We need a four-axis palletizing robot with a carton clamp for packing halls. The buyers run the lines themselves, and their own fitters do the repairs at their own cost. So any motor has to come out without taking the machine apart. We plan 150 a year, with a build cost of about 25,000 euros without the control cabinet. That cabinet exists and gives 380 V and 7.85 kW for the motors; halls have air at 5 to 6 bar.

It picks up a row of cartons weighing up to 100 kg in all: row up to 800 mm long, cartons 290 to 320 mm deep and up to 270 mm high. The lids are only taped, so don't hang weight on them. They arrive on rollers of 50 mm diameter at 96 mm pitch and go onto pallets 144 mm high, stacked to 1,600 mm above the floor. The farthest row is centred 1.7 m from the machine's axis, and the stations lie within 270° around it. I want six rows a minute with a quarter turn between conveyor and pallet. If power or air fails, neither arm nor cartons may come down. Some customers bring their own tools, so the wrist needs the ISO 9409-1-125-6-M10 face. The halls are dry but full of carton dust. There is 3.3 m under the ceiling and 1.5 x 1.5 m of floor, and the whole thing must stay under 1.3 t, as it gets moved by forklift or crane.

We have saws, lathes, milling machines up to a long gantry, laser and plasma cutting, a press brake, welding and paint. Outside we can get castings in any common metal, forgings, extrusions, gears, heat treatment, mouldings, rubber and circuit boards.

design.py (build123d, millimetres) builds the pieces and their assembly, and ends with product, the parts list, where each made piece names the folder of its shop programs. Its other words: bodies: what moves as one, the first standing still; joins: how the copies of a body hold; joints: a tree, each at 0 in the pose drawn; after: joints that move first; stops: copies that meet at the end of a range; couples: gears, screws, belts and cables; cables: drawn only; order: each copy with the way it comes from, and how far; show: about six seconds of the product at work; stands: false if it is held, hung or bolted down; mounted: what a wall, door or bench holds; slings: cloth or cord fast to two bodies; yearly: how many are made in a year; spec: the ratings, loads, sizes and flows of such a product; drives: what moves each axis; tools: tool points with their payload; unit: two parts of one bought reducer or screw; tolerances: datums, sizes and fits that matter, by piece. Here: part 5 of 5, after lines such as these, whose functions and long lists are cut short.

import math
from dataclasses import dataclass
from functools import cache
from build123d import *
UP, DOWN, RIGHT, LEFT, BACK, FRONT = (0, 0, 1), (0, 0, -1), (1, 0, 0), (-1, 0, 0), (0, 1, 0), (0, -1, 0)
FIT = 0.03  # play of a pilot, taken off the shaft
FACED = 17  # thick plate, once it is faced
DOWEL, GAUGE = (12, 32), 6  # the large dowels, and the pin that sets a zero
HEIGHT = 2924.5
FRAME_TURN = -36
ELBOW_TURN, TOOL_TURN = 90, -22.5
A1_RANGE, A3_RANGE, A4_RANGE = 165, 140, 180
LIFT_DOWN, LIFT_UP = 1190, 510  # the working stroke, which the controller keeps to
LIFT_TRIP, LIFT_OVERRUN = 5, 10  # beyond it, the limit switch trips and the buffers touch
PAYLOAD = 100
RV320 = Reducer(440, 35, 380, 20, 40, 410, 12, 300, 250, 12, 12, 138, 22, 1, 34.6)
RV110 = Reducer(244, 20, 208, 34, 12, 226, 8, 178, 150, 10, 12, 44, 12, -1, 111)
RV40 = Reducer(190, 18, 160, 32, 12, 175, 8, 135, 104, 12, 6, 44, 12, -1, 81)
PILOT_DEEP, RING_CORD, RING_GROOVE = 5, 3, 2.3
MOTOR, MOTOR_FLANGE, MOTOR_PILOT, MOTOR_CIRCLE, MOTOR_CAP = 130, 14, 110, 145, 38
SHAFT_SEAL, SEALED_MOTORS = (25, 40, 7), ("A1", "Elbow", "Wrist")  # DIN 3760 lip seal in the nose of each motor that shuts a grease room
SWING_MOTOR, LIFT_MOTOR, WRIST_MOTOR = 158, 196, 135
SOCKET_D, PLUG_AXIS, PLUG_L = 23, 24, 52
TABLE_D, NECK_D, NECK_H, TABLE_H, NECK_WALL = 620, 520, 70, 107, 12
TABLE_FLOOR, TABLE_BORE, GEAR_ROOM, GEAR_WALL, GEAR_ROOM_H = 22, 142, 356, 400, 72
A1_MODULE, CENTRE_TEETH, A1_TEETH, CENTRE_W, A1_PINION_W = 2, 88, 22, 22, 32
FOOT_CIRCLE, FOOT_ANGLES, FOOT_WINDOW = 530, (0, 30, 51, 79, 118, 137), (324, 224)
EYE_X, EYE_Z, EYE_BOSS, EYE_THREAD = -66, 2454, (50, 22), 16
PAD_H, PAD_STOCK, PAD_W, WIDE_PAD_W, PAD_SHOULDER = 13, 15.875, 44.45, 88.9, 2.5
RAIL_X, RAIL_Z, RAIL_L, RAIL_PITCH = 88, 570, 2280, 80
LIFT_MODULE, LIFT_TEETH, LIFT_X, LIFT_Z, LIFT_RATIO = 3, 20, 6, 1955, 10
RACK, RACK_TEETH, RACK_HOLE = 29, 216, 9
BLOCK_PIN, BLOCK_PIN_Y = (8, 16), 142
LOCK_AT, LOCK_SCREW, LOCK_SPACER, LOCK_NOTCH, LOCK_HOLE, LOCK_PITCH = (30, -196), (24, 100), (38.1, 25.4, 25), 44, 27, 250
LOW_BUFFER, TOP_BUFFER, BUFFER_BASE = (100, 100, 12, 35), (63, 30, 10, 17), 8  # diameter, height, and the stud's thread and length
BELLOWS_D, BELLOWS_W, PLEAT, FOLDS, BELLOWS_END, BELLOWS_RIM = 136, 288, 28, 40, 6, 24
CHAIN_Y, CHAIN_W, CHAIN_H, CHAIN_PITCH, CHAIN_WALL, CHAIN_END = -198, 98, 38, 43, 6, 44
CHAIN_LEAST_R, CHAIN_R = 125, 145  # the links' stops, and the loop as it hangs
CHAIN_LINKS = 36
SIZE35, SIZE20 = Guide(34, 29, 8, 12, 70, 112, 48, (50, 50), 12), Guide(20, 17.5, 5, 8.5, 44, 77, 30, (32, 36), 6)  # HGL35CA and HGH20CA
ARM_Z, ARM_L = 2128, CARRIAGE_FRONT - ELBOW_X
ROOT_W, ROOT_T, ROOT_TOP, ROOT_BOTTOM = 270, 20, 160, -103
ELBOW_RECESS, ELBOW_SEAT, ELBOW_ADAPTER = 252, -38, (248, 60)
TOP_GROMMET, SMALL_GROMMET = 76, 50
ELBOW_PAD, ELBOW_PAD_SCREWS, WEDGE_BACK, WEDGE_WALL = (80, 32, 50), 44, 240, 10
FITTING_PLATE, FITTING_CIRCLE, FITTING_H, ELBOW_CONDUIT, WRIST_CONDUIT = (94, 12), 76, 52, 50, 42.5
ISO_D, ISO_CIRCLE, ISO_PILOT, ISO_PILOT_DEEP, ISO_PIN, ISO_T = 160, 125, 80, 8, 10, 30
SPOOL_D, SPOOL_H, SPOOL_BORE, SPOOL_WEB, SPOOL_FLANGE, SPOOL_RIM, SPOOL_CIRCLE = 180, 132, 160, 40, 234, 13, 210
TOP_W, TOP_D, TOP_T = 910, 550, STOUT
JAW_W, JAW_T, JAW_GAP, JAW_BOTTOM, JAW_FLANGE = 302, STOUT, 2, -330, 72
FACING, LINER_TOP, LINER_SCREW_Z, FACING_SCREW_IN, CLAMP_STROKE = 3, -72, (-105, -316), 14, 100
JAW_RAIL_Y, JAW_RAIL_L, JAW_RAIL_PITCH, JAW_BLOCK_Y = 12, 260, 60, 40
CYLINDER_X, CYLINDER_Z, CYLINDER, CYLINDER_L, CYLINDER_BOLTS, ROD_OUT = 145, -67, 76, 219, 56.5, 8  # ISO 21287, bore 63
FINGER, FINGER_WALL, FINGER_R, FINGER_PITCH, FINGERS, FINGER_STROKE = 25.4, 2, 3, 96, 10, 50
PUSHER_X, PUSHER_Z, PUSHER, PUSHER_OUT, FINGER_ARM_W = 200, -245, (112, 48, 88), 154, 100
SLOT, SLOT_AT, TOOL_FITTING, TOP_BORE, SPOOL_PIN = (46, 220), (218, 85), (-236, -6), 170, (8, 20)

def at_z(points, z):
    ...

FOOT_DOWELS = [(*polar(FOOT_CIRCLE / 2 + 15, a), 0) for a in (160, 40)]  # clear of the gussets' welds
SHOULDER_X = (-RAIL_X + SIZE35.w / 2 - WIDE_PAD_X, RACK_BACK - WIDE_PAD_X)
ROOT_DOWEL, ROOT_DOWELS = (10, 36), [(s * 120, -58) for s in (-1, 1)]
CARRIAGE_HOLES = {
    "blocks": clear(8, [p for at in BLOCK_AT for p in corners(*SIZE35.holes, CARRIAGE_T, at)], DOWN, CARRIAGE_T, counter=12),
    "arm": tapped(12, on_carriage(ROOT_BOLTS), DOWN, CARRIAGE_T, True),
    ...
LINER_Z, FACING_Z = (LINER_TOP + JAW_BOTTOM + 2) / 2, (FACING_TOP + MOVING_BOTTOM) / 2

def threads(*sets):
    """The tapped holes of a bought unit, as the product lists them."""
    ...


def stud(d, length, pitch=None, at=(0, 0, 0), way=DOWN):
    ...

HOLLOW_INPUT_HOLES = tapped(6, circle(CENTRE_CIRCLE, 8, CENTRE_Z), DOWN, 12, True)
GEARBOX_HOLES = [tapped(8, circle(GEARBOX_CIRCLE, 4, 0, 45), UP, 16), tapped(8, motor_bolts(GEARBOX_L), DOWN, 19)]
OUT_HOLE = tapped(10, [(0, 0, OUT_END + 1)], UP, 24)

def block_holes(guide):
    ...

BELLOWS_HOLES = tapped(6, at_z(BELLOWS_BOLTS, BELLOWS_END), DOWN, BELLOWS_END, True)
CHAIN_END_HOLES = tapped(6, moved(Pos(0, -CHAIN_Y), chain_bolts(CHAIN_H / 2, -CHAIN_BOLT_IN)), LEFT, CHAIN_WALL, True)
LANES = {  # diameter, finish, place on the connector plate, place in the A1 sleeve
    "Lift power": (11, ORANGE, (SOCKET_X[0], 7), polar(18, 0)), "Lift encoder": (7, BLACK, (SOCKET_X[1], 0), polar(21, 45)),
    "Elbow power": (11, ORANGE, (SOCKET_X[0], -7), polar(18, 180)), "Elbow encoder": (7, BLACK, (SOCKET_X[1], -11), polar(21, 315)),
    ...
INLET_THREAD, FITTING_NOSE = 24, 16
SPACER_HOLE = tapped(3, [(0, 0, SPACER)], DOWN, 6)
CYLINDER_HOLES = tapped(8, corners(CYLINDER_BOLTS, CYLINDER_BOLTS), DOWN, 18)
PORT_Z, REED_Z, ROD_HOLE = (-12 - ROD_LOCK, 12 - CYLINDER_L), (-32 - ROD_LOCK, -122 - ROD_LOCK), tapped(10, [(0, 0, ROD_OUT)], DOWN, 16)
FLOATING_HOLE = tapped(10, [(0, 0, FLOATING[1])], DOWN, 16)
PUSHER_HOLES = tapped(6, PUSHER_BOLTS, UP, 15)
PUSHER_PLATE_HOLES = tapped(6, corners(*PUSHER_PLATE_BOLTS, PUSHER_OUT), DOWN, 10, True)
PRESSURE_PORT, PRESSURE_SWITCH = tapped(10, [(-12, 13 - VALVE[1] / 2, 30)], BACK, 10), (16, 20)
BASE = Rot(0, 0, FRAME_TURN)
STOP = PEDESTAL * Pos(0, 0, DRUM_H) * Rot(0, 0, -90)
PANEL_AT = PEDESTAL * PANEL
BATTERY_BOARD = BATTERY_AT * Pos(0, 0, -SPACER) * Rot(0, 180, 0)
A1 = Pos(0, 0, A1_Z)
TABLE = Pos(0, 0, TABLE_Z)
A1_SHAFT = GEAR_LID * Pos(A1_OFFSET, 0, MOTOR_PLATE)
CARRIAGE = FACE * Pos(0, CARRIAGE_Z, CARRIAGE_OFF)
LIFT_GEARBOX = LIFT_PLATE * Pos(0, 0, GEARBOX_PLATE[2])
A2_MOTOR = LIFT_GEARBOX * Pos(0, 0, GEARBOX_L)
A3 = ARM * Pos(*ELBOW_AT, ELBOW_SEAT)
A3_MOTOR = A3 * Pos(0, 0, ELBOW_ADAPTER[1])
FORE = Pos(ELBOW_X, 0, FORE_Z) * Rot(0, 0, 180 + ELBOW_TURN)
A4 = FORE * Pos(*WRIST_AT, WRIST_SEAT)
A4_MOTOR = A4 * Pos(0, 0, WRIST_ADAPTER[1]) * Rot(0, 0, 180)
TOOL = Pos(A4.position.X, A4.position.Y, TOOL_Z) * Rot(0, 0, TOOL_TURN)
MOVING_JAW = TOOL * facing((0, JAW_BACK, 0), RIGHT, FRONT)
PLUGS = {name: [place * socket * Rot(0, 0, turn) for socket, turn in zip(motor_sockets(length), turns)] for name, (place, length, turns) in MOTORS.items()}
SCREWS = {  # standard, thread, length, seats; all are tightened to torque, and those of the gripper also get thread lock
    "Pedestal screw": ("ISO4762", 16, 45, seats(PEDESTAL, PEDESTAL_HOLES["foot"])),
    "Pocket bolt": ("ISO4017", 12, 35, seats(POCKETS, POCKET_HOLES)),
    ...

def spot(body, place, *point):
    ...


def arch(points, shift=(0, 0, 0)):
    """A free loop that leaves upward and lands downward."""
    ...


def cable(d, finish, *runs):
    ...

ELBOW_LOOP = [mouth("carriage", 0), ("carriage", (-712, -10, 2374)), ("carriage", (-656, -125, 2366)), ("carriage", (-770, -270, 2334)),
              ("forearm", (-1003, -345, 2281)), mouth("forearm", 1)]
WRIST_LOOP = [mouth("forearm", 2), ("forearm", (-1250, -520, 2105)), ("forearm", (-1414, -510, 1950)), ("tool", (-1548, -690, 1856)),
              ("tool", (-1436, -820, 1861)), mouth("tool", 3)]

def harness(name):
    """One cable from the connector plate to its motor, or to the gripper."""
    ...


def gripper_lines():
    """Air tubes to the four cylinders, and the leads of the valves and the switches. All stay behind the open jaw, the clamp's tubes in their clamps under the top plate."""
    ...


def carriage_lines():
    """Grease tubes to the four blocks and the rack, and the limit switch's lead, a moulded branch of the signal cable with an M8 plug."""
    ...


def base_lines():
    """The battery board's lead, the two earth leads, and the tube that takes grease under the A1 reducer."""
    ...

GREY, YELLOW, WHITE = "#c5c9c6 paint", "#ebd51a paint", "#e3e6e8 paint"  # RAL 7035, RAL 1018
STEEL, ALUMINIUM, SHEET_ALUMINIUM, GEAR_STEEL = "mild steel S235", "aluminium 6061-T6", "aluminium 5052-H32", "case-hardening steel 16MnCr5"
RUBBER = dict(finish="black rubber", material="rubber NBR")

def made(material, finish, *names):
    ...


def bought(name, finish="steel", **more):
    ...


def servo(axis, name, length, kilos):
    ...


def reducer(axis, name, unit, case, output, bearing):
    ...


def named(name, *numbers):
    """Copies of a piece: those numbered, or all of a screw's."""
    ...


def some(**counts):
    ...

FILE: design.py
def all_screws(*names):
    return [copy for name in names for copy in named(name)]


def motor_parts(axis):
    seal = ["shaft seal-1"] if axis in SEALED_MOTORS else []
    return [f"{axis} {part}" for part in ("motor frame-1", "stator-1", "motor bearing-1", "motor bearing-2", "brake-1", "encoder-1", *seal)]


def case_parts(axis):
    return [f"{axis} {part}" for part in ("reducer case-1", "main bearing-1", "main bearing-2", "output seal-1")]


def way_of(place, way=UP):
    return [round(v, 6) for v in (place * Pos(way)).position - place.position]


def put(copies, way=UP, travel=100):
    return {"put": copies if isinstance(copies, list) else [copies], "from": list(way), "travel": travel}


def drive_in(*names, travel=0):
    """A step for each set of screws that point the same way."""
    steps = {}
    for name in names:
        for copy, place in zip(named(name), SCREWS[name][3]):
            steps.setdefault((name, *way_of(place)), put([], way_of(place), travel or SCREWS[name][2] + 3))["put"].append(copy)
    return list(steps.values())


def plug_in(axis):
    first = 2 * list(PLUGS).index(axis) + 1
    return put(named("Motor plug", first, first + 1), way_of(PLUGS[axis][0]), 20)


def group(name, *steps):
    return {"group": name, "steps": list(steps)}


def welded(piece, *others):
    return [[piece, other, "weld"] for other in others]


def hinge(name, on, moves, place, *limits):
    return {"name": name, "type": "hinge", "on": on, "moves": moves, "at": list(place.position), "axis": way_of(place), **({"range": list(limits)} if limits else {})}


def slide(name, on, moves, place, axis, *limits):
    return {"name": name, "type": "slide", "on": on, "moves": moves, "at": list(place.position), "axis": list(axis), "range": list(limits)}


def rv_steps(axis, ring_):
    """An upright motor on a reducer that drops into its drum."""
    return [put([*case_parts(axis), f"{axis} reducer output-1", f"{axis} input gear-1"], UP, 200), put(f"{axis} case O-ring-1", UP, 120), put(f"{axis} adapter-1", UP, 150), *drive_in(f"{axis} case screw"), put(f"{axis} vent plug-1", UP, 13),
            put(f"Motor O-ring-{ring_}", UP, 15), put([*motor_parts(axis), f"{axis} rotor-1"], UP, 150), *drive_in(f"{axis} motor screw", f"{axis} input screw, thread lock"), plug_in(axis), put(f"{axis} output O-ring-1", DOWN, 60)]


A1_REDUCER = "hollow cycloidal reducer RV-320C, ratio 34.6, 3136 N m, with angular contact main bearings for 20580 N m"
A3_REDUCER = "cycloidal reducer RV-110E, ratio 111, 1078 N m, with angular contact main bearings for 2940 N m (5880 in an emergency stop)"
A4_REDUCER = "cycloidal reducer RV-40E, ratio 81, 412 N m, with angular contact main bearings for 1666 N m"
SERVO = "AC servo motor, 130 frame, 380 V, {} kW, {} N m, {} rpm (3000 at most), with 24 V brake {} N m, thermal protector and 23-bit absolute encoder, for {}"
SEALED_SERVO = SERVO + ", oil-sealed version"
PLANETARY = "planetary gearbox 115, ratio 10, 230 N m (410 at most)"
LIFT_GUIDE, JAW_GUIDE = f"profile rail size 35 x {RAIL_L} with two HGL35CA blocks", f"profile rail size 20 x {JAW_RAIL_L} with two HGH20CA blocks"
CLAMP_CYLINDER = "compact pneumatic cylinder ISO 21287, bore 63, stroke 100, 6 bar, with two reed switches and a rod lock for 2000 N, shut by springs and opened by air"
GUIDED_CYLINDER = "guided pneumatic cylinder, bore 32, stroke 50, 6 bar, with two reed switches"
LIFT_BUFFER = "cellular polyurethane crane buffer {} x {} on a steel base, M{} x {}, {joules} J"
BELLOWS = f"pleated way cover of coated fabric, {BELLOWS_W} x {BELLOWS_D}, {FOLDS} folds, 85 to 1880 long, with two aluminium flanges"
BELLOWS_PARTS = [["Lower bellows-1", "Bellows foot-1", "Bellows flange-1"], ["Upper bellows-1", "Bellows flange-2", "Bellows flange-3"]]
DRAG_CHAIN = f"drag chain 28 x 86, {CHAIN_LINKS} links of pitch {CHAIN_PITCH}, least radius {CHAIN_LEAST_R}, with two pivoting steel end brackets and strain relief combs"
A1_TURN = -FRAME_TURN - 90  # from the frame's front, where A1 is at the middle of its range
WRIST_ALONG = ELBOW_TURN - TOOL_TURN  # lays the gripper's long side along the forearm, with its fixed jaw toward the chain
LIFT_ENDS = (-LIFT_DOWN - LIFT_OVERRUN, LIFT_UP + LIFT_OVERRUN)
CLAMP_FORCE = 3740
TOOL_X, TOOL_Y, TOOL_BACK, PANEL_OUT = way_of(TOOL, RIGHT), way_of(TOOL, BACK), way_of(TOOL, FRONT), way_of(PANEL_AT)
COLUMN_WELDS = some(Column_gusset=4, Eye_boss=2, Rail_pad=1, Rack_pad=1, Buffer_bar=1)

product = {
    "name": "Four-axis column palletizing robot arm with carton clamp",
    "yearly": 150,
    "pieces": {
        **made(STEEL, YELLOW, "Frame beam", "Cross tube", "Anchor lug", "Deck", "Hub cover"),
        **made("cast iron", GREY, "Pedestal", "Turntable"),
        **made("ductile iron", YELLOW, "First arm", "Forearm"),
        **made(STEEL, GREY, "Fork pocket", "Pocket foot", "Pocket gusset", "Connector plate", "Battery cover", "Column foot", "Column near half", "Column far half", "Diaphragm", "Column gusset", "Eye boss",
               "Rail pad", "Rack pad", "Buffer bar", "Column cap", "Service cover", "Duct", "Duct cheek", "Duct wall", "Chain anchor", "Carriage", "Carriage cover", "Bellows frame", "Hood flange", "Chain hood"),
        **made(STEEL, "blackened steel", "Stop block", "Stop dog", "Zero block", "Gearbox plate", "Pinion housing", "Cable sleeve", "Limit flag",
               "Buffer post", "Buffer striker", "Lock spacer", "Mesh adjuster"),
        **made("steel C45", "nickel", "Tool flange"),
        **made(GEAR_STEEL, "steel", "Centre gear", "A1 pinion", "Lift pinion"),
        **made(ALUMINIUM, "aluminium", "Motor plate", "Elbow adapter", "Wrist adapter", "Conduit plate", "Spool", "Cylinder mount", "Moving jaw", "Jaw carrier", "Jaw gusset", "Finger", "Finger bar"),
        **made(ALUMINIUM, WHITE, "Top plate"),
        **made(SHEET_ALUMINIUM, WHITE, "Skirt", "Valve box"),
        **made(SHEET_ALUMINIUM, "aluminium", "Finger arm"),
        **made("stainless steel 304", "stainless steel", "Fixed jaw", "Jaw flange"),
        **made("rubber NBR", "#c4c6c8 rubber", "Jaw liner"),
        **made("rubber NBR", "#0f2418 rubber", "Jaw facing"),
        **made("FR4", "green", "Battery board", "Tool board"),
        **servo("A1", SEALED_SERVO.format(2, 9.55, 2000, 16, "A1"), SWING_MOTOR, (3.9, 3)),
        **servo("Lift", SERVO.format(3, 19.1, 1500, 22, "A2"), LIFT_MOTOR, (5.9, 4.3)),
        **servo("Elbow", SEALED_SERVO.format(2, 9.55, 2000, 16, "A3"), SWING_MOTOR, (3.9, 3)),
        **servo("Wrist", SEALED_SERVO.format(0.85, 5.4, 1500, 16, "A4"), WRIST_MOTOR, (2.7, 2.2)),
        **reducer("A1", A1_REDUCER, RV320, 23000, 45000, 3500),
        **reducer("Elbow", A3_REDUCER, RV110, 4500, 11100, 600),
        **reducer("Wrist", A4_REDUCER, RV40, 2500, 5800, 350),
        "A1 reducer input": bought(A1_REDUCER, grams=4300, threads=threads(HOLLOW_INPUT_HOLES)),
        "Elbow input gear": bought(A3_REDUCER, grams=590),
        "Wrist input gear": bought(A4_REDUCER, grams=590),
        "Gearbox case": bought(PLANETARY, "#5d5e52 paint", grams=4600, threads=threads(*GEARBOX_HOLES)),
        "Gearbox output": bought(PLANETARY, grams=2700, threads=threads(OUT_HOLE)),
        "Gearbox input": bought(PLANETARY, grams=700),
        "Motor plug": bought("angled servo plug M23, keyed, 30 A 630 V", "black plastic", grams=90, threads=[{**stud(SOCKET_D, 12, 1, (0, 0, 14))[0], "male": False}]),
        "Centre gear bearing": bought("ball bearing 6816-2RS, 80 x 100 x 10", grams=150),
        "Pinion bearing": bought("needle roller bearing RNA4909-2RS, 52 x 68 x 22", grams=180),
        "Sleeve seal": bought("lip seal 65 x 80 x 8", **RUBBER),
        "Lid O-ring": bought(f"ORING {GEAR_ROOM - 2 * RING_CORD - 1}x{RING_CORD}", **RUBBER),
        "Motor O-ring": bought(f"ORING {MOTOR_PILOT - 2 * RING_CORD - 1}x{RING_CORD}", **RUBBER),
        "A1 pinion washer": bought("countersunk shaft end washer 32, M6"),
        "Lift pinion washer": bought("countersunk shaft end washer 44, M10"),
        "Lift rail": bought(LIFT_GUIDE, grams=14400),
        "Lift block": bought(LIFT_GUIDE, grams=1150, threads=threads(block_holes(SIZE35))),
        "Jaw rail": bought(JAW_GUIDE, grams=575),
        "Jaw block": bought(JAW_GUIDE, grams=300, threads=threads(block_holes(SIZE20))),
        "Rack": bought(f"hardened and ground rack, module 3, 29 x 29, {RACK_TEETH} teeth", grams=11400),
        "Lift buffer": bought(LIFT_BUFFER.format(*LOW_BUFFER, joules=1000), "#d9b45a rubber", material="polyurethane", grams=950, threads=stud(*LOW_BUFFER[2:])),
        "Top buffer": bought(LIFT_BUFFER.format(*TOP_BUFFER, joules=120), "#d9b45a rubber", material="polyurethane", grams=250, threads=stud(*TOP_BUFFER[2:])),
        "Elbow pad": bought("polyurethane stop pad {} x {} x {}, 90 Shore A, on a steel back".format(*ELBOW_PAD), "#d9b45a rubber", material="polyurethane", grams=210),
        "Stop buffer": bought("polyurethane buffer 25 x 25, M6", "black rubber", material="polyurethane", threads=stud(6, 1.7 * 6)),
        "Lower bellows": bought(BELLOWS, "black fabric", material="fabric"),
        "Upper bellows": bought(BELLOWS, "black fabric", material="fabric"),
        "Bellows flange": bought(BELLOWS, "black paint", material="aluminium", threads=threads(BELLOWS_HOLES)),
        "Bellows foot": bought(BELLOWS, "black paint", material="aluminium"),
        "Drag chain": bought(DRAG_CHAIN, "black plastic", material="PA6"),
        "Chain end": bought(DRAG_CHAIN, "black paint", material="steel", threads=threads(CHAIN_END_HOLES)),
        "Hoist ring": bought("swivel hoist ring M16, 1.1 t", "#c0182c paint", grams=550, threads=stud(EYE_THREAD, 20)),
        "Large fitting": bought(f"flanged fitting for corrugated conduit {ELBOW_CONDUIT}", "black plastic", material="PA6"),
        "Small fitting": bought(f"flanged fitting for corrugated conduit {WRIST_CONDUIT}", "black plastic", material="PA6"),
        "Large grommet": bought("cable grommet 76", **RUBBER),
        "Small grommet": bought(f"split cable grommet {SMALL_GROMMET}", **RUBBER),
        "Sleeve insert": bought("split strain relief insert for a 57 mm tube, ten leads", **RUBBER),
        "Clamp bar": bought("split strain relief bar with ten rubber inserts", "black plastic", material="PA6"),
        "Feed clamp": bought("split line clamp for one 10 and one 8 mm line", "black plastic", material="PA6"),
        "Tube clamp": bought("split line clamp for four 6 mm tubes", "black plastic", material="PA6"),
        "Edge guard": bought("oblong cable grommet 44 x 112", **RUBBER),
        "Tube plug": bought("ribbed plug for square tube 25.4", "grey plastic", material="HDPE"),
        "Power socket": bought("heavy-duty panel socket, size 16B, two levers, keyed, earth contact and four modules of 3 x 40 A 830 V + 4 x 10 A", "grey paint", grams=420),
        "Signal socket": bought("heavy-duty panel socket, size 16B, two levers, keyed, 72 x 10 A 250 V", "grey paint", grams=340),
        "Ring terminal": bought("angled ring terminal M6 for 6 mm2", "tin", material="copper"),
        "Earth nut": bought("ISO4032 M6", "zinc steel"),
        "Jack nut": bought("ISO4032 M8", "zinc steel"),
        "Gearbox plate washer": bought("ISO7089 M8", "zinc steel"),
        "Toothed washer": bought("toothed lock washer DIN 6798 A 6.4", "zinc steel"),
        "Air inlet": bought("push-in bulkhead fitting for 10 mm tube, M16x1.5", "brass", threads=stud(16, 16, 1.5)),
        "Inlet nut": bought("ISO4035 M16x1.5", "zinc steel"),
        "Grease nipple": bought("grease nipple M10", "zinc steel", threads=stud(10, 10)),
        "Wrist vent plug": bought("grease relief plug M8, 0.3 bar", "zinc steel", threads=stud(8, 10)),
        "Grease inlet": bought("bulkhead grease nipple M10 for 6 mm tube", "zinc steel", threads=stud(10, INLET_THREAD)),
        "Tube fitting": bought("straight fitting M10 for 6 mm grease tube", "brass", threads=stud(10, 10)),
        "Grease distributor": bought("grease distributor, five outlets", "brass", grams=300),
        "Limit switch": bought("inductive limit switch 24 V, normally closed, range 4 mm, M8 plug", "black plastic", material="PA6", grams=40),
        "Board spacer": bought("hexagon spacer M3 x 10, male and female", "brass", threads=threads(SPACER_HOLE) + stud(3, 4.5)),
        "Clamp cylinder": bought(CLAMP_CYLINDER, "aluminium", grams=2700, threads=threads(CYLINDER_HOLES)),
        "Clamp rod": bought(CLAMP_CYLINDER, "chrome", grams=510, threads=threads(ROD_HOLE)),
        "Floating joint": bought("floating joint M10 for compact cylinders of bore 63", "blackened steel", grams=300, threads=threads(FLOATING_HOLE) + stud(10, 12)),
        "Pusher cylinder": bought(GUIDED_CYLINDER, "aluminium", grams=1100, threads=threads(PUSHER_HOLES)),
        "Pusher rod": bought(GUIDED_CYLINDER, "chrome", grams=700, threads=threads(PUSHER_PLATE_HOLES)),
        "Valve block": bought("manifold with two bistable 5/2 solenoid valves and a 3/2 one that vents by spring, 24 V 2 W, regulator and pilot check valves", "black plastic", grams=560, threads=threads(PRESSURE_PORT)),
        "Pressure switch": bought("pressure switch 24 V, 1 to 10 bar, M10", "brass", grams=35, threads=stud(10, 8)),
        "Floor anchor": bought("floor anchor M16 with nut and washer", "#8a7440 paint"),
        **{name: bought("ISO2338 {}x{}".format(*DOWEL)) for name in ("Pedestal dowel", "Column dowel", "Stop dowel")},
        "Arm dowel": bought("ISO2338 {}x{}".format(*ROOT_DOWEL)),
        "Zero dowel": bought(f"ISO2338 {GAUGE}x20"),
        "Block pin": bought("ISO2338 {}x{}".format(*BLOCK_PIN)),
        "Spool dowel": bought("ISO2338 {}x{}".format(*SPOOL_PIN)),
        "Tool dowel": bought("ISO2338 10x24"),
        **{name: bought(f"{standard} M{m}x{length}", "blackened steel" if standard == "ISO4762" else "zinc steel") for name, (standard, m, length, _) in SCREWS.items()},
        "Lock screw": bought("socket cap screw M{} x {}, class 12.9, threaded to the head".format(*LOCK_SCREW), "blackened steel", threads=stud(*LOCK_SCREW)),
    },
    "bodies": {
        "base": ["Pedestal-1"],
        "column": [*some(A1_reducer_output=1, Turntable=1, Stop_dog=1, Zero_block=1, Zero_dowel=2, Motor_plate=1, Sleeve_seal=1, Column_foot=1, Column_dowel=2, Column_near_half=1,
                         Column_far_half=1, Diaphragm=3, Hoist_ring=2, Column_cap=1, Service_cover=1, Lift_rail=2, Rack=1, Limit_flag=2, Clamp_bar=1, Lower_bellows=1, Upper_bellows=1, Duct=1, Duct_cheek=1, Duct_wall=1,
                         Chain_anchor=1, Drag_chain=1, Chain_end=1, Edge_guard=1, Bellows_foot=1, Buffer_post=1, Lift_buffer=1, Motor_plug=2), "Bellows flange-3", *COLUMN_WELDS, *motor_parts("A1"),
                   "A1 output O-ring-1", "Lid O-ring-1", "Motor O-ring-1", "Stop dowel-2",
                   *all_screws("Turntable screw", "Dog screw", "Motor plate screw", "A1 motor screw", "Column screw", "Rail screw", "Rack screw", "Limit flag screw, thread lock", "Service cover screw", "Cap screw",
                               "Bellows foot screw, thread lock", "Anchor screw, thread lock", "Fixed chain screw, thread lock", "Duct screw, thread lock", "Wall screw, thread lock", "A1 vent plug", "Clamp bar screw")],
        "A1 input": [*some(A1_reducer_input=1, Centre_gear=1, Centre_gear_bearing=1), *named("Centre gear screw")],
        "A1 rotor": [*some(A1_rotor=1, A1_pinion=1, A1_pinion_washer=1), *named("A1 pinion screw, thread lock")],
        "carriage": [*some(Lift_block=4, Carriage=1, Carriage_cover=2, Bellows_frame=2, Grease_distributor=1, Limit_switch=1, Gearbox_plate=1, Gearbox_case=1, First_arm=1, Hood_flange=1,
                           Arm_dowel=2, Block_pin=2, Pinion_housing=1, Pinion_bearing=1, Buffer_striker=1, Top_buffer=1, Lock_spacer=1, Mesh_adjuster=1, Jack_nut=1, Gearbox_plate_washer=6,
                           Chain_hood=1, Large_grommet=1, Small_grommet=1, Conduit_plate=1, Large_fitting=1, Elbow_adapter=1, Bellows_flange=2), "Chain end-2", *motor_parts("Lift"), *motor_parts("Elbow"), *case_parts("Elbow"),
                     "Elbow case O-ring-1", "Motor O-ring-2", "Elbow vent plug-1", *named("Motor plug", 3, 4, 5, 6),
                     *all_screws("Block screw", "Frame screw, thread lock", "Bellows screw", "Cover screw", "Distributor screw", "Switch screw", "Gearbox screw", "Gearbox plate screw", "Lift motor screw", "Arm screw",
                                 "Hood screw, thread lock", "Moving chain screw, thread lock", "Elbow case screw", "Elbow motor screw", "Arm fitting screw",
                                 "Adjuster screw", "Jack screw", "Lock screw", "Striker screw, thread lock")],
        "lift pinion": [*some(Gearbox_output=1, Lift_pinion=1, Lift_pinion_washer=1), *named("Lift pinion screw, thread lock")],
        "lift rotor": some(Lift_rotor=1, Gearbox_input=1),
        "elbow rotor": [*some(Elbow_rotor=1, Elbow_input_gear=1), *named("Elbow input screw, thread lock")],
        "forearm": [*some(Elbow_reducer_output=1, Forearm=1, Elbow_pad=2, Hub_cover=1, Wrist_adapter=1), *motor_parts("Wrist"), *case_parts("Wrist"), "Elbow output O-ring-1", "Wrist case O-ring-1",
                    "Motor O-ring-3", "Wrist vent plug-1", "Grease nipple-1", "Small grommet-2", *named("Conduit plate", 2, 3), "Large fitting-2", "Small fitting-1", *named("Motor plug", 7, 8),
                    *all_screws("Hub screw", "Elbow pad screw, thread lock", "Hub cover screw", "Wrist case screw", "Wrist motor screw", "Forearm fitting screw")],
        "wrist rotor": [*some(Wrist_rotor=1, Wrist_input_gear=1), *named("Wrist input screw, thread lock")],
        "tool": [*some(Wrist_reducer_output=1, Tool_flange=1, Tool_dowel=1, Spool=1, Top_plate=1, Skirt=2, Fixed_jaw=3, Jaw_flange=3, Jaw_liner=1, Jaw_rail=2, Clamp_cylinder=2, Cylinder_mount=2, Valve_block=1,
                       Spool_dowel=1, Pressure_switch=1, Tool_board=1, Valve_box=1, Feed_clamp=4, Tube_clamp=2), "Wrist output O-ring-1", "Grease nipple-2", "Conduit plate-4", "Small fitting-2", *named("Board spacer", 5, 6, 7, 8),
                 *all_screws("Tool flange screw", "Tool screw", "Spool bolt", "Gripper fitting screw", "Skirt screw", "Fixed jaw screw", "Mount screw", "Cylinder screw", "Jaw rail screw", "Valve screw",
                             "Liner screw", "Line clamp screw", "Tool board screw", "Box screw")],
        "jaw": [*some(Jaw_block=4, Clamp_rod=2, Floating_joint=2, Moving_jaw=1, Jaw_facing=1, Jaw_carrier=2, Jaw_gusset=4, Pusher_cylinder=2),
                *all_screws("Carrier screw", "Jaw frame screw", "Joint screw", "Facing screw", "Pusher screw")],
        "fingers": [*some(Pusher_rod=2, Finger_arm=2, Finger_bar=1, Tube_plug=2, Finger=FINGERS), *named("Finger arm screw, thread lock")],
    },

    "joins": [  # steel is welded by MAG, aluminium and stainless steel by TIG; the column's halves and the jaws' tops have butt seams, dressed flush; the rest are fillets
        *welded("Frame beam-1", "Cross tube-1", "Cross tube-2", "Anchor lug-1", "Anchor lug-2", "Deck-1"),
        *welded("Frame beam-2", "Cross tube-1", "Cross tube-2", "Anchor lug-3", "Anchor lug-4", "Deck-1"), *welded("Deck-1", *some(Cross_tube=2)),
        *[join for k in range(1, 5) for join in welded(f"Pocket foot-{k}", f"Fork pocket-{k}", f"Pocket gusset-{k}") + welded(f"Fork pocket-{k}", f"Pocket gusset-{k}")],
        *welded("Column near half-1", "Column far half-1", "Column foot-1", *some(Diaphragm=3, Rail_pad=1, Buffer_bar=1, Eye_boss=1), "Column gusset-1", "Column gusset-3"),
        *welded("Column far half-1", "Column foot-1", "Rack pad-1", "Eye boss-2", "Column gusset-2", "Column gusset-4"),
        *welded("Column foot-1", *some(Column_gusset=4)), *welded("Duct-1", "Duct wall-1", "Duct cheek-1"), *welded("Duct cheek-1", "Duct wall-1"), *welded("Hood flange-1", "Chain hood-1"),
        *welded("Finger bar-1", *some(Finger=FINGERS, Finger_arm=2)), *[[f"Fixed jaw-{k}", f"Jaw flange-{k}", "weld"] for k in (1, 2, 3)],
        *[["Jaw liner-1", jaw, "glue"] for jaw in some(Fixed_jaw=3)], ["Jaw facing-1", "Moving jaw-1", "glue"],
        *[[cloth, flange, "glue"] for cloth, *flanges in BELLOWS_PARTS for flange in flanges],  # by the bellows' maker
        *[[piece, other, "press"] for other, *pieces in (
            ("Deck-1", *some(Pedestal_dowel=2)), ("Pedestal-1", "Cable sleeve-1"), ("Cable sleeve-1", "Sleeve insert-1"), ("Stop block-1", "Stop dowel-1"),
            ("Turntable-1", "Stop dowel-2", *some(Column_dowel=2, Zero_dowel=2)), ("A1 reducer input-1", "Centre gear bearing-1"), ("Motor plate-1", "Sleeve seal-1"),
            ("Carriage-1", *some(Arm_dowel=2, Block_pin=2)), ("Gearbox plate-1", "Pinion housing-1"), ("Pinion housing-1", "Pinion bearing-1"),
            ("First arm-1", "Large grommet-1", "Small grommet-1"), ("Forearm-1", "Small grommet-2"), ("Column near half-1", "Edge guard-1"),
            ("Tool flange-1", "Tool dowel-1"), ("Top plate-1", "Spool dowel-1"), ("Finger bar-1", *some(Tube_plug=2))) for piece in pieces],
    ],
    # The hinges' ranges are the controller's; A1 meets its buffers 3 degrees, and the elbow its pads 0.8 degrees further on.
    # Up to A3_FOLDED either way the wrist is free, and the gripper stays 80 mm from the chain. The elbow goes further only with the gripper's long side
    # along the forearm, within A4_WINDOW, and its fixed jaw toward the column; then 25 mm are left at the end of the range.
    # Below the column's foot, the controller also keeps the gripper outside the floor frame.
    # The lift's range is from buffer to buffer; the controller keeps to the 1700 of LIFT_DOWN and LIFT_UP, and to 3.75 m/s2.
    "joints": [
        hinge("A1", "base", "column", A1, -A1_RANGE - A1_TURN, A1_RANGE - A1_TURN),
        hinge("A1 input", "column", "A1 input", TABLE),
        hinge("A1 rotor", "column", "A1 rotor", A1_SHAFT),
        slide("lift", "column", "carriage", CARRIAGE, UP, *LIFT_ENDS),
        hinge("lift pinion", "carriage", "lift pinion", LIFT_GEARBOX),
        hinge("lift rotor", "carriage", "lift rotor", A2_MOTOR),
        hinge("elbow", "carriage", "forearm", A3, -A3_RANGE - ELBOW_TURN, A3_RANGE - ELBOW_TURN) | {"after": {"wrist": WRIST_ALONG}},
        hinge("elbow rotor", "carriage", "elbow rotor", A3_MOTOR),
        hinge("wrist", "forearm", "tool", A4, -A4_RANGE - TOOL_TURN, A4_RANGE - TOOL_TURN),
        hinge("wrist rotor", "forearm", "wrist rotor", A4_MOTOR),
        slide("clamp", "tool", "jaw", MOVING_JAW * Pos(0, CYLINDER_Z), TOOL_BACK, 0, CLAMP_STROKE),
        slide("fingers", "jaw", "fingers", MOVING_JAW * Pos(0, PUSHER_Z), TOOL_BACK, 0, FINGER_STROKE),
    ],
    "stops": [{"joint": "lift", "at": LIFT_ENDS[0], "between": ["Buffer striker-1", "Lift buffer-1"]}, {"joint": "lift", "at": LIFT_ENDS[1], "between": ["Top buffer-1", "Buffer bar-1"]},
              *[{"joint": "clamp", "at": at, "between": ["Clamp rod-1", "Clamp cylinder-1"]} for at in (0, CLAMP_STROKE)],
              *[{"joint": "fingers", "at": at, "between": ["Pusher rod-1", "Pusher cylinder-1"]} for at in (0, FINGER_STROKE)]],
    "couples": [
        {"follows": "A1 input", "drive": "A1", "ratio": RV320.ratio, "between": ["A1 reducer input-1", "A1 reducer output-1"], "unit": True},
        {"follows": "A1 rotor", "drive": "A1 input", "ratio": -CENTRE_TEETH / A1_TEETH, "between": ["A1 pinion-1", "Centre gear-1"]},
        {"follows": "lift pinion", "drive": "lift", "ratio": 360 / (math.pi * LIFT_MODULE * LIFT_TEETH), "between": ["Lift pinion-1", "Rack-1"]},
        {"follows": "lift rotor", "drive": "lift pinion", "ratio": LIFT_RATIO, "between": ["Gearbox input-1", "Gearbox output-1"], "unit": True},
        {"follows": "elbow rotor", "drive": "elbow", "ratio": RV110.ratio, "between": ["Elbow input gear-1", "Elbow reducer output-1"], "unit": True},
        {"follows": "wrist rotor", "drive": "wrist", "ratio": RV40.ratio, "between": ["Wrist input gear-1", "Wrist reducer output-1"], "unit": True},
    ],
    "drives": [  # the motors' torque times the ratio, at 80% in the cycloidal reducers and 95% in the lift, and no more than the reducers bear
        {"joint": "A1", "by": ["A1 stator-1", "A1 rotor-1"], "rated": 1050, "peak": 3150, "speed": 90, "brake": True},
        {"joint": "lift", "by": ["Lift stator-1", "Lift rotor-1"], "rated": 6050, "peak": 11000, "speed": 750, "brake": True},
        {"joint": "elbow", "by": ["Elbow stator-1", "Elbow rotor-1"], "rated": 845, "peak": 2540, "speed": 120, "brake": True},
        {"joint": "wrist", "by": ["Wrist stator-1", "Wrist rotor-1"], "rated": 345, "peak": 890, "speed": 180, "brake": True},
        # two cylinders each, at 5 and 6 bar; "by" names one of them
        {"joint": "clamp", "by": ["Clamp cylinder-1", "Clamp rod-1"], "rated": 3110, "peak": CLAMP_FORCE, "speed": 250},
        {"joint": "fingers", "by": ["Pusher cylinder-1", "Pusher rod-1"], "rated": 600, "peak": 720, "speed": 250},
    ],
    "tools": [{"on": "Top plate-1", "at": list(spot("tool", TOOL, 0, -90, -TOP_T)[1]), "payload_kg": PAYLOAD}],
    "slings": [["Lower bellows-1", "column", "carriage"], ["Upper bellows-1", "column", "carriage"]],  # each is screwed to both and folds, but isn't taut at the ends of the lift
    # Supply, all from the cabinet through the connector plate:
    #   380 V drive outputs, 6 A (A1, elbow), 9 A (lift) and 3 A (wrist), three times that at peak: power socket, one orange cable 4 x 2.5 + 2 x 0.75 to each motor.
    #   Earth: the cabinet's conductor goes on the plate's bolt, with leads to the pedestal and the power socket; each motor's earth core bonds its link.
    #   24 V 4 A for the brakes, from the cabinet's brake relays: the 2 x 0.75 pair of each orange cable.
    #   5 V 0.2 A from each drive to its encoder: signal socket, one black cable to each motor; 3.4 V from the battery board joins these at the socket.
    #   Each motor's thermal protector has a pair of that cable to its drive, which stops the axis and drops the brake when it opens.
    #   24 V 1 A for valves and switches: signal socket, signal cable to the limit switch and the tool board, which feeds five valve coils, four pairs of reed switches and the pressure switch.
    #   The rod locks' valve is on only while the jaw moves, and comes on again only when the pressure switch is made or the jaw is empty.
    #   A row is lifted only when the pressure switch is made, the jaw is at neither end, the fingers are under and the rod locks' valve is off; the robot leaves it only when jaw and fingers are back.
    #   Air at 5 to 6 bar: inlet, 10 mm tube to the valve block, 6 and 4 mm tubes to the cylinders.
    #   Main switch, fuses, stop buttons and safety relay are in the cabinet; a stop takes the torque off all four drives and drops the brakes.
    "cables": [*[harness(name) for name in LANES], cable(ELBOW_CONDUIT, "#1c1c1e plastic", arch(ELBOW_LOOP)), cable(WRIST_CONDUIT, "#1c1c1e plastic", arch(WRIST_LOOP)), *gripper_lines(), *carriage_lines(), *base_lines()],
    "order": [  # the cables are drawn in and the gears greased before the covers go on, and the robot is set on its frame at the site; the steps leave that out
        put("Frame beam-1"), put(some(Cross_tube=2)), put("Frame beam-2"), put(some(Anchor_lug=4)), put("Deck-1"), put(some(Floor_anchor=8, Pedestal_dowel=2), UP, 40),
        group("pedestal", put("Pedestal-1"), put("Cable sleeve-1", UP, 60), put("Sleeve insert-1", DOWN, 35), put("Tube fitting-1", DOWN, 15), put("Grease inlet-1", way_of(BASE, FRONT), 30)),
        put("@pedestal", UP, 250), *drive_in("Pedestal screw"),
        *[step for k in range(1, 5) for step in (group(f"pocket {k}", put(f"Pocket foot-{k}"), put(f"Fork pocket-{k}"), put(f"Pocket gusset-{k}")), put(f"@pocket {k}", UP, 150))],
        *drive_in("Pocket bolt"),
        group("panel", put("Connector plate-1"), put(some(Power_socket=1, Signal_socket=1, Air_inlet=1), PANEL_OUT, 40), put("Inlet nut-1", way_of(BATTERY_BOARD), 20), *drive_in("Socket screw"),
              *[put(copy, way_of(BATTERY_BOARD), 10) for copy in ("Ring terminal-1", "Toothed washer-1")], *drive_in("Earth bolt"), *[put(copy, PANEL_OUT, 20) for copy in ("Earth nut-1", "Ring terminal-2", "Earth nut-2")]),
        put("@panel", PANEL_OUT, 80), *drive_in("Panel screw"), put("Ring terminal-3", UP, 10), put("Toothed washer-2", UP, 10), *drive_in("Earth screw"),
        group("battery", put("Battery cover-1"), put(some(Board_spacer=4), way_of(BATTERY_BOARD), 10), put("Battery board-1", way_of(BATTERY_BOARD), 20), *drive_in("Battery board screw")),
        put("@battery", PANEL_OUT, 50), *drive_in("Battery cover screw"),
        group("stop", put("Stop block-1"), put("Stop dowel-1", DOWN, 25), put("Stop buffer-1", way_of(STOP, FRONT), 15), put("Stop buffer-2", way_of(STOP, BACK), 15)), put("@stop"), *drive_in("Stop screw"),
        put("A1 case O-ring-1", UP, 200), put([*case_parts("A1"), "A1 reducer output-1", "A1 reducer input-1"], UP, 250), *drive_in("A1 case screw"), put("A1 output O-ring-1", UP, 120),
        group("turntable", put("Turntable-1"), put(["Stop dowel-2", *some(Zero_dowel=2)], DOWN, 20), put(some(Column_dowel=2), UP, 20)),
        put("@turntable", UP, 200), *drive_in("Turntable screw"), put("Centre gear-1"), *drive_in("Centre gear screw"), put("Centre gear bearing-1", UP, 30),
        group("gear lid", put("Motor plate-1"), put("Sleeve seal-1", UP, 15)),
        put("Lid O-ring-1", UP, 60), put("@gear lid"), *drive_in("Motor plate screw", "A1 vent plug"), put("Motor O-ring-1", UP, 15),
        group("A1 motor", put([*motor_parts("A1"), "A1 rotor-1"]), put("A1 pinion-1", DOWN, 60), put("A1 pinion washer-1", DOWN, 10), *drive_in("A1 pinion screw, thread lock"), plug_in("A1")),
        put("@A1 motor"), *drive_in("A1 motor screw"),
        group("column", put("Column near half-1"), put(some(Diaphragm=3), BACK, 150), put("Column far half-1", BACK, 150), put("Column foot-1", DOWN), put(some(Column_gusset=4)),
              put("Eye boss-1", FRONT), put("Eye boss-2", BACK), put(some(Rail_pad=1, Rack_pad=1, Buffer_bar=1), LEFT), put("Buffer post-1", LEFT), put("Lift buffer-1", UP, 40),
              put(some(Lift_rail=2), LEFT), *drive_in("Rail screw"), put("Rack-1", LEFT), *drive_in("Rack screw"), put(some(Limit_flag=2), FRONT, 20), *drive_in("Limit flag screw, thread lock"),
              put(named("Lift block", 1, 2), UP, 1100), put(named("Lift block", 3, 4), UP, 800), {"put": ["Clamp bar-1"], "path": [[0, 0, -100], [60, 0, 0], [0, 0, -700]]}, *drive_in("Clamp bar screw"),
              put("Hoist ring-1", FRONT, 25), put("Hoist ring-2", BACK, 25)),
        put("@column", UP, 250), *drive_in("Column screw"),
        {"put": ["Stop dog-1"], "path": [[0, 0, -18], [60, 0, 0]]}, put("Zero block-1", DOWN, 30), *drive_in("Dog screw", travel=80),
        group("carriage", put("Carriage-1"), put(some(Arm_dowel=2), LEFT, 25), put(some(Block_pin=2), RIGHT, 15), put("Bellows frame-1", DOWN, 20), put("Bellows frame-2", UP, 20),
              *drive_in("Frame screw, thread lock"), put("Buffer striker-1", DOWN, 25), *drive_in("Striker screw, thread lock"), put("Top buffer-1", UP, 25)),
        put("@carriage", LEFT), *drive_in("Block screw"),
        # before the hoist lets go of the carriage, the lock screw goes home into the column; it is parked on its spacer only when the lift's motor is on. These two steps show it parked
        put("Lock spacer-1", LEFT, 30), *drive_in("Lock screw"),
        group("pinion housing", put("Gearbox plate-1"), put("Pinion housing-1", RIGHT, 20), put("Pinion bearing-1", RIGHT, 30)),
        group("lift gearbox", put(some(Gearbox_case=1, Gearbox_output=1, Gearbox_input=1)), put("@pinion housing", RIGHT), *drive_in("Gearbox screw"), put("Lift pinion-1", RIGHT, 70),
              put("Lift pinion washer-1", RIGHT, 10), *drive_in("Lift pinion screw, thread lock")),
        put("@lift gearbox", LEFT, 120), put("Mesh adjuster-1", LEFT, 30), *drive_in("Adjuster screw", "Jack screw"), put("Jack nut-1", FRONT, 20),
        put(some(Gearbox_plate_washer=6), LEFT, 10), *drive_in("Gearbox plate screw"), put([*motor_parts("Lift"), "Lift rotor-1"], LEFT), *drive_in("Lift motor screw"), plug_in("Lift"),
        put("First arm-1", LEFT, 400), *drive_in("Arm screw", travel=400), put("Large grommet-1", UP, 15), put("Small grommet-1", DOWN, 15),
        *rv_steps("Elbow", 2),
        group("forearm", put("Forearm-1"), put("Elbow pad-1", way_of(FORE, FRONT), 20), put("Elbow pad-2", way_of(FORE, BACK), 20), *drive_in("Elbow pad screw, thread lock"),
              put("Grease nipple-1", DOWN, 15), put("Small grommet-2", way_of(FORE, BACK), 15), put(named("Conduit plate", 2, 3)), put(["Large fitting-2", "Small fitting-1"]),
              *drive_in("Forearm fitting screw"), *rv_steps("Wrist", 3),
              put("Tool flange-1", DOWN), *drive_in("Tool flange screw"), put(["Tool dowel-1", "Grease nipple-2"], DOWN, 20)),
        put("@forearm", DOWN, 150), *drive_in("Hub screw"), put("Hub cover-1", DOWN, 20), *drive_in("Hub cover screw"),
        put("Conduit plate-1"), put("Large fitting-1"), *drive_in("Arm fitting screw"),
        group("gripper", put("Top plate-1"), put(some(Jaw_rail=2), DOWN), *drive_in("Jaw rail screw"), put(named("Jaw block", 1, 3), TOOL_Y, 170), put(named("Jaw block", 2, 4), TOOL_Y, 90),
              *[step for k in (1, 2) for step in (group(f"cylinder {k}", put([f"Clamp cylinder-{k}", f"Clamp rod-{k}"]), put(f"Cylinder mount-{k}", TOOL_BACK, 120),
                                                        put(named("Cylinder screw", *range(4 * k - 3, 4 * k + 1)), TOOL_BACK, 33), put(f"Floating joint-{k}", TOOL_BACK, 30)),
                                                  put(f"@cylinder {k}", DOWN))],
              *drive_in("Mount screw"), put(some(Feed_clamp=4, Tube_clamp=2), DOWN, 20), *drive_in("Line clamp screw"),
              group("moving jaw", put("Moving jaw-1"), put(some(Jaw_carrier=2), TOOL_Y), put(some(Jaw_gusset=4), TOOL_Y), *drive_in("Jaw frame screw"), put(some(Pusher_cylinder=2, Pusher_rod=2), TOOL_Y),
                    *drive_in("Pusher screw"), put("Jaw facing-1", TOOL_BACK, 20), *drive_in("Facing screw")),
              put("@moving jaw", TOOL_BACK, 300), *drive_in("Carrier screw", travel=320), *drive_in("Joint screw"),
              group("fingers", put("Finger bar-1"), put(some(Finger=FINGERS), DOWN), put(some(Finger_arm=2)), put("Tube plug-1", TOOL_X, 15), put("Tube plug-2", way_of(TOOL, LEFT), 15)),
              put("@fingers", TOOL_Y, 200), *drive_in("Finger arm screw, thread lock"),
              *[step for k in (1, 2, 3) for step in (group(f"fixed jaw {k}", put(f"Fixed jaw-{k}"), put(f"Jaw flange-{k}", TOOL_Y)), put(f"@fixed jaw {k}", DOWN))],
              *drive_in("Fixed jaw screw"), put("Jaw liner-1", DOWN, 280), *drive_in("Liner screw"),
              put("Skirt-1", way_of(TOOL, LEFT), 20), put("Skirt-2", TOOL_X, 20), *drive_in("Skirt screw"), put("Spool dowel-1", UP, 15), put("Spool-1"), *drive_in("Spool bolt"),
              put("Conduit plate-4"), put("Small fitting-2"), *drive_in("Gripper fitting screw"), put("Valve block-1"), *drive_in("Valve screw"), put("Pressure switch-1", TOOL_BACK, 12),
              put(named("Board spacer", 5, 6, 7, 8), UP, 10), put("Tool board-1", UP, 20), *drive_in("Tool board screw"), put("Valve box-1"), *drive_in("Box screw")),
        put("@gripper", DOWN), *drive_in("Tool screw"),
        put("Carriage cover-1", FRONT, 20), put("Carriage cover-2", BACK, 20), *drive_in("Cover screw"), put(some(Grease_distributor=1, Limit_switch=1), FRONT, 40), *drive_in("Distributor screw", "Switch screw"),
        *[put(parts, LEFT, 200) for parts in BELLOWS_PARTS], put("Column cap-1", UP, 20), *drive_in("Bellows foot screw, thread lock", "Bellows screw", "Cap screw"),
        put("Edge guard-1", FRONT, 15), put("Chain anchor-1", FRONT), *drive_in("Anchor screw, thread lock"), put(some(Drag_chain=1, Chain_end=2), FRONT, 150), *drive_in("Fixed chain screw, thread lock"),
        group("hood", put("Hood flange-1"), put("Chain hood-1", FRONT)), put("@hood", FRONT, 180), *drive_in("Hood screw, thread lock", "Moving chain screw, thread lock"),
        group("duct", put("Duct-1"), put("Duct wall-1", BACK, 150), put("Duct cheek-1", LEFT)), put("@duct", FRONT, 160), *drive_in("Duct screw, thread lock", "Wall screw, thread lock"),
        put("Service cover-1", RIGHT, 120), *drive_in("Service cover screw"),
    ],
    "show": [
        {"move": {"lift": -350, "wrist": 22.5}, "seconds": 0.8},
        {"move": {"clamp": 60}, "seconds": 0.4},
        {"move": {"fingers": FINGER_STROKE}, "seconds": 0.3},
        {"move": {"A1": 90, "lift": 250, "elbow": -65, "wrist": -70}, "seconds": 2},
        {"move": {"lift": -300}, "seconds": 1.1},
        {"move": {"fingers": 0}, "seconds": 0.3},
        {"move": {"clamp": 0}, "seconds": 0.4},
        {"move": {"lift": 0}, "seconds": 0.7},
        {"move": {"A1": 0, "elbow": 0, "wrist": 0}, "seconds": 1.8},
    ],
    "tolerances": {
        "Tool flange": {"general": "ISO 2768-mK", "datums": [[ISO_D / 2 - 5, 10, 0], [0, ISO_PILOT / 2, 4]], "features": [{"at": [ISO_CIRCLE / 2, 0, 5], "size": "H7", "position": 0.03}]},
        "Spool": {"general": "ISO 2768-mK", "datums": [[ISO_D / 2 - 5, 10, SPOOL_H], [0, ISO_PILOT / 2 - FIT / 2, SPOOL_H + 2]],
                  "features": [{"at": [ISO_CIRCLE / 2, 0, SPOOL_H - 5], "size": "H7", "position": 0.03}]},
        "Turntable": {"general": "ISO 2768-mK", "datums": [[0, RV320.output / 2 - 8, 0], [0, RV320.output / 2, -2]],
                      "features": [{"at": [0, GEAR_ROOM / 2, GEAR_ROOM_H - 4], "size": "H8", "position": 0.06}, *[{"at": p, "size": "H7", "position": 0.1} for p in at_z(FOOT_DOWELS, TABLE_H - 8)]]},
        "Column foot": {"general": "ISO 2768-mK", "datums": [[0, FOOT_CIRCLE / 2 - 40, 0]], "features": [{"at": p, "size": "H7", "position": 0.1} for p in at_z(FOOT_DOWELS[:1], FACED / 2)]},
        # On the welded column, the seats of both pads and the shoulder are square to the foot's underside within 0.5 over the rails' length, and the seats lie in one plane within 0.05.
        "Rack pad": {"general": "ISO 2768-mK", "datums": [[SHOULDER_X[0] - 5, RAIL_L / 2, PAD_H], [SHOULDER_X[0], RAIL_L / 2, PAD_H + PAD_SHOULDER / 2]],
                     "features": [{"at": [SHOULDER_X[1], RAIL_L / 2, PAD_H + PAD_SHOULDER / 2], "place": 0.05}]},
        "Carriage": {"general": "ISO 2768-mK", "datums": [[RAIL_X, 0, 0]],
                     "features": [{"at": p, "size": "H7", "position": 0.08} for p in at_z(CARRIAGE_HOLES["pins"].at + CARRIAGE_HOLES["dowels"].at, 5)]},
        "First arm": {"general": "ISO 2768-mK", "datums": [[0, 0, ROOT_TOP - 40]],
                      "features": [{"at": [-ARM_L, RV110.spigot / 2, ELBOW_SEAT - 10], "size": "H7", "position": 0.15}, {"at": [-ARM_L, RV110.circle / 2, ELBOW_SEAT], "place": 0.1},
                                   {"at": [-ROOT_T / 2, *ROOT_DOWELS[0]], "size": "H7", "position": 0.15}]},
    },
    "stands": False,
    "mounted": some(Floor_anchor=8, Frame_beam=2, Cross_tube=2, Anchor_lug=4),
    "spec": {"grams": 1145 * 1000,
             "size": [None, None, HEIGHT], "volts": 380, "watts": 7850, "mates": [["Tool flange-1", "PCD 125"]],
             "loads": [{"on": "Top plate-1", "newtons": 10 * PAYLOAD, "way": list(DOWN)},  # and a single carton, with the whole clamp force on one plate
                       {"on": "Fixed jaw-2", "newtons": CLAMP_FORCE, "way": TOOL_BACK, "at": list(spot("tool", TOOL, 50, JAW_T - TOP_D / 2, FACING_Z)[1])}]},
}
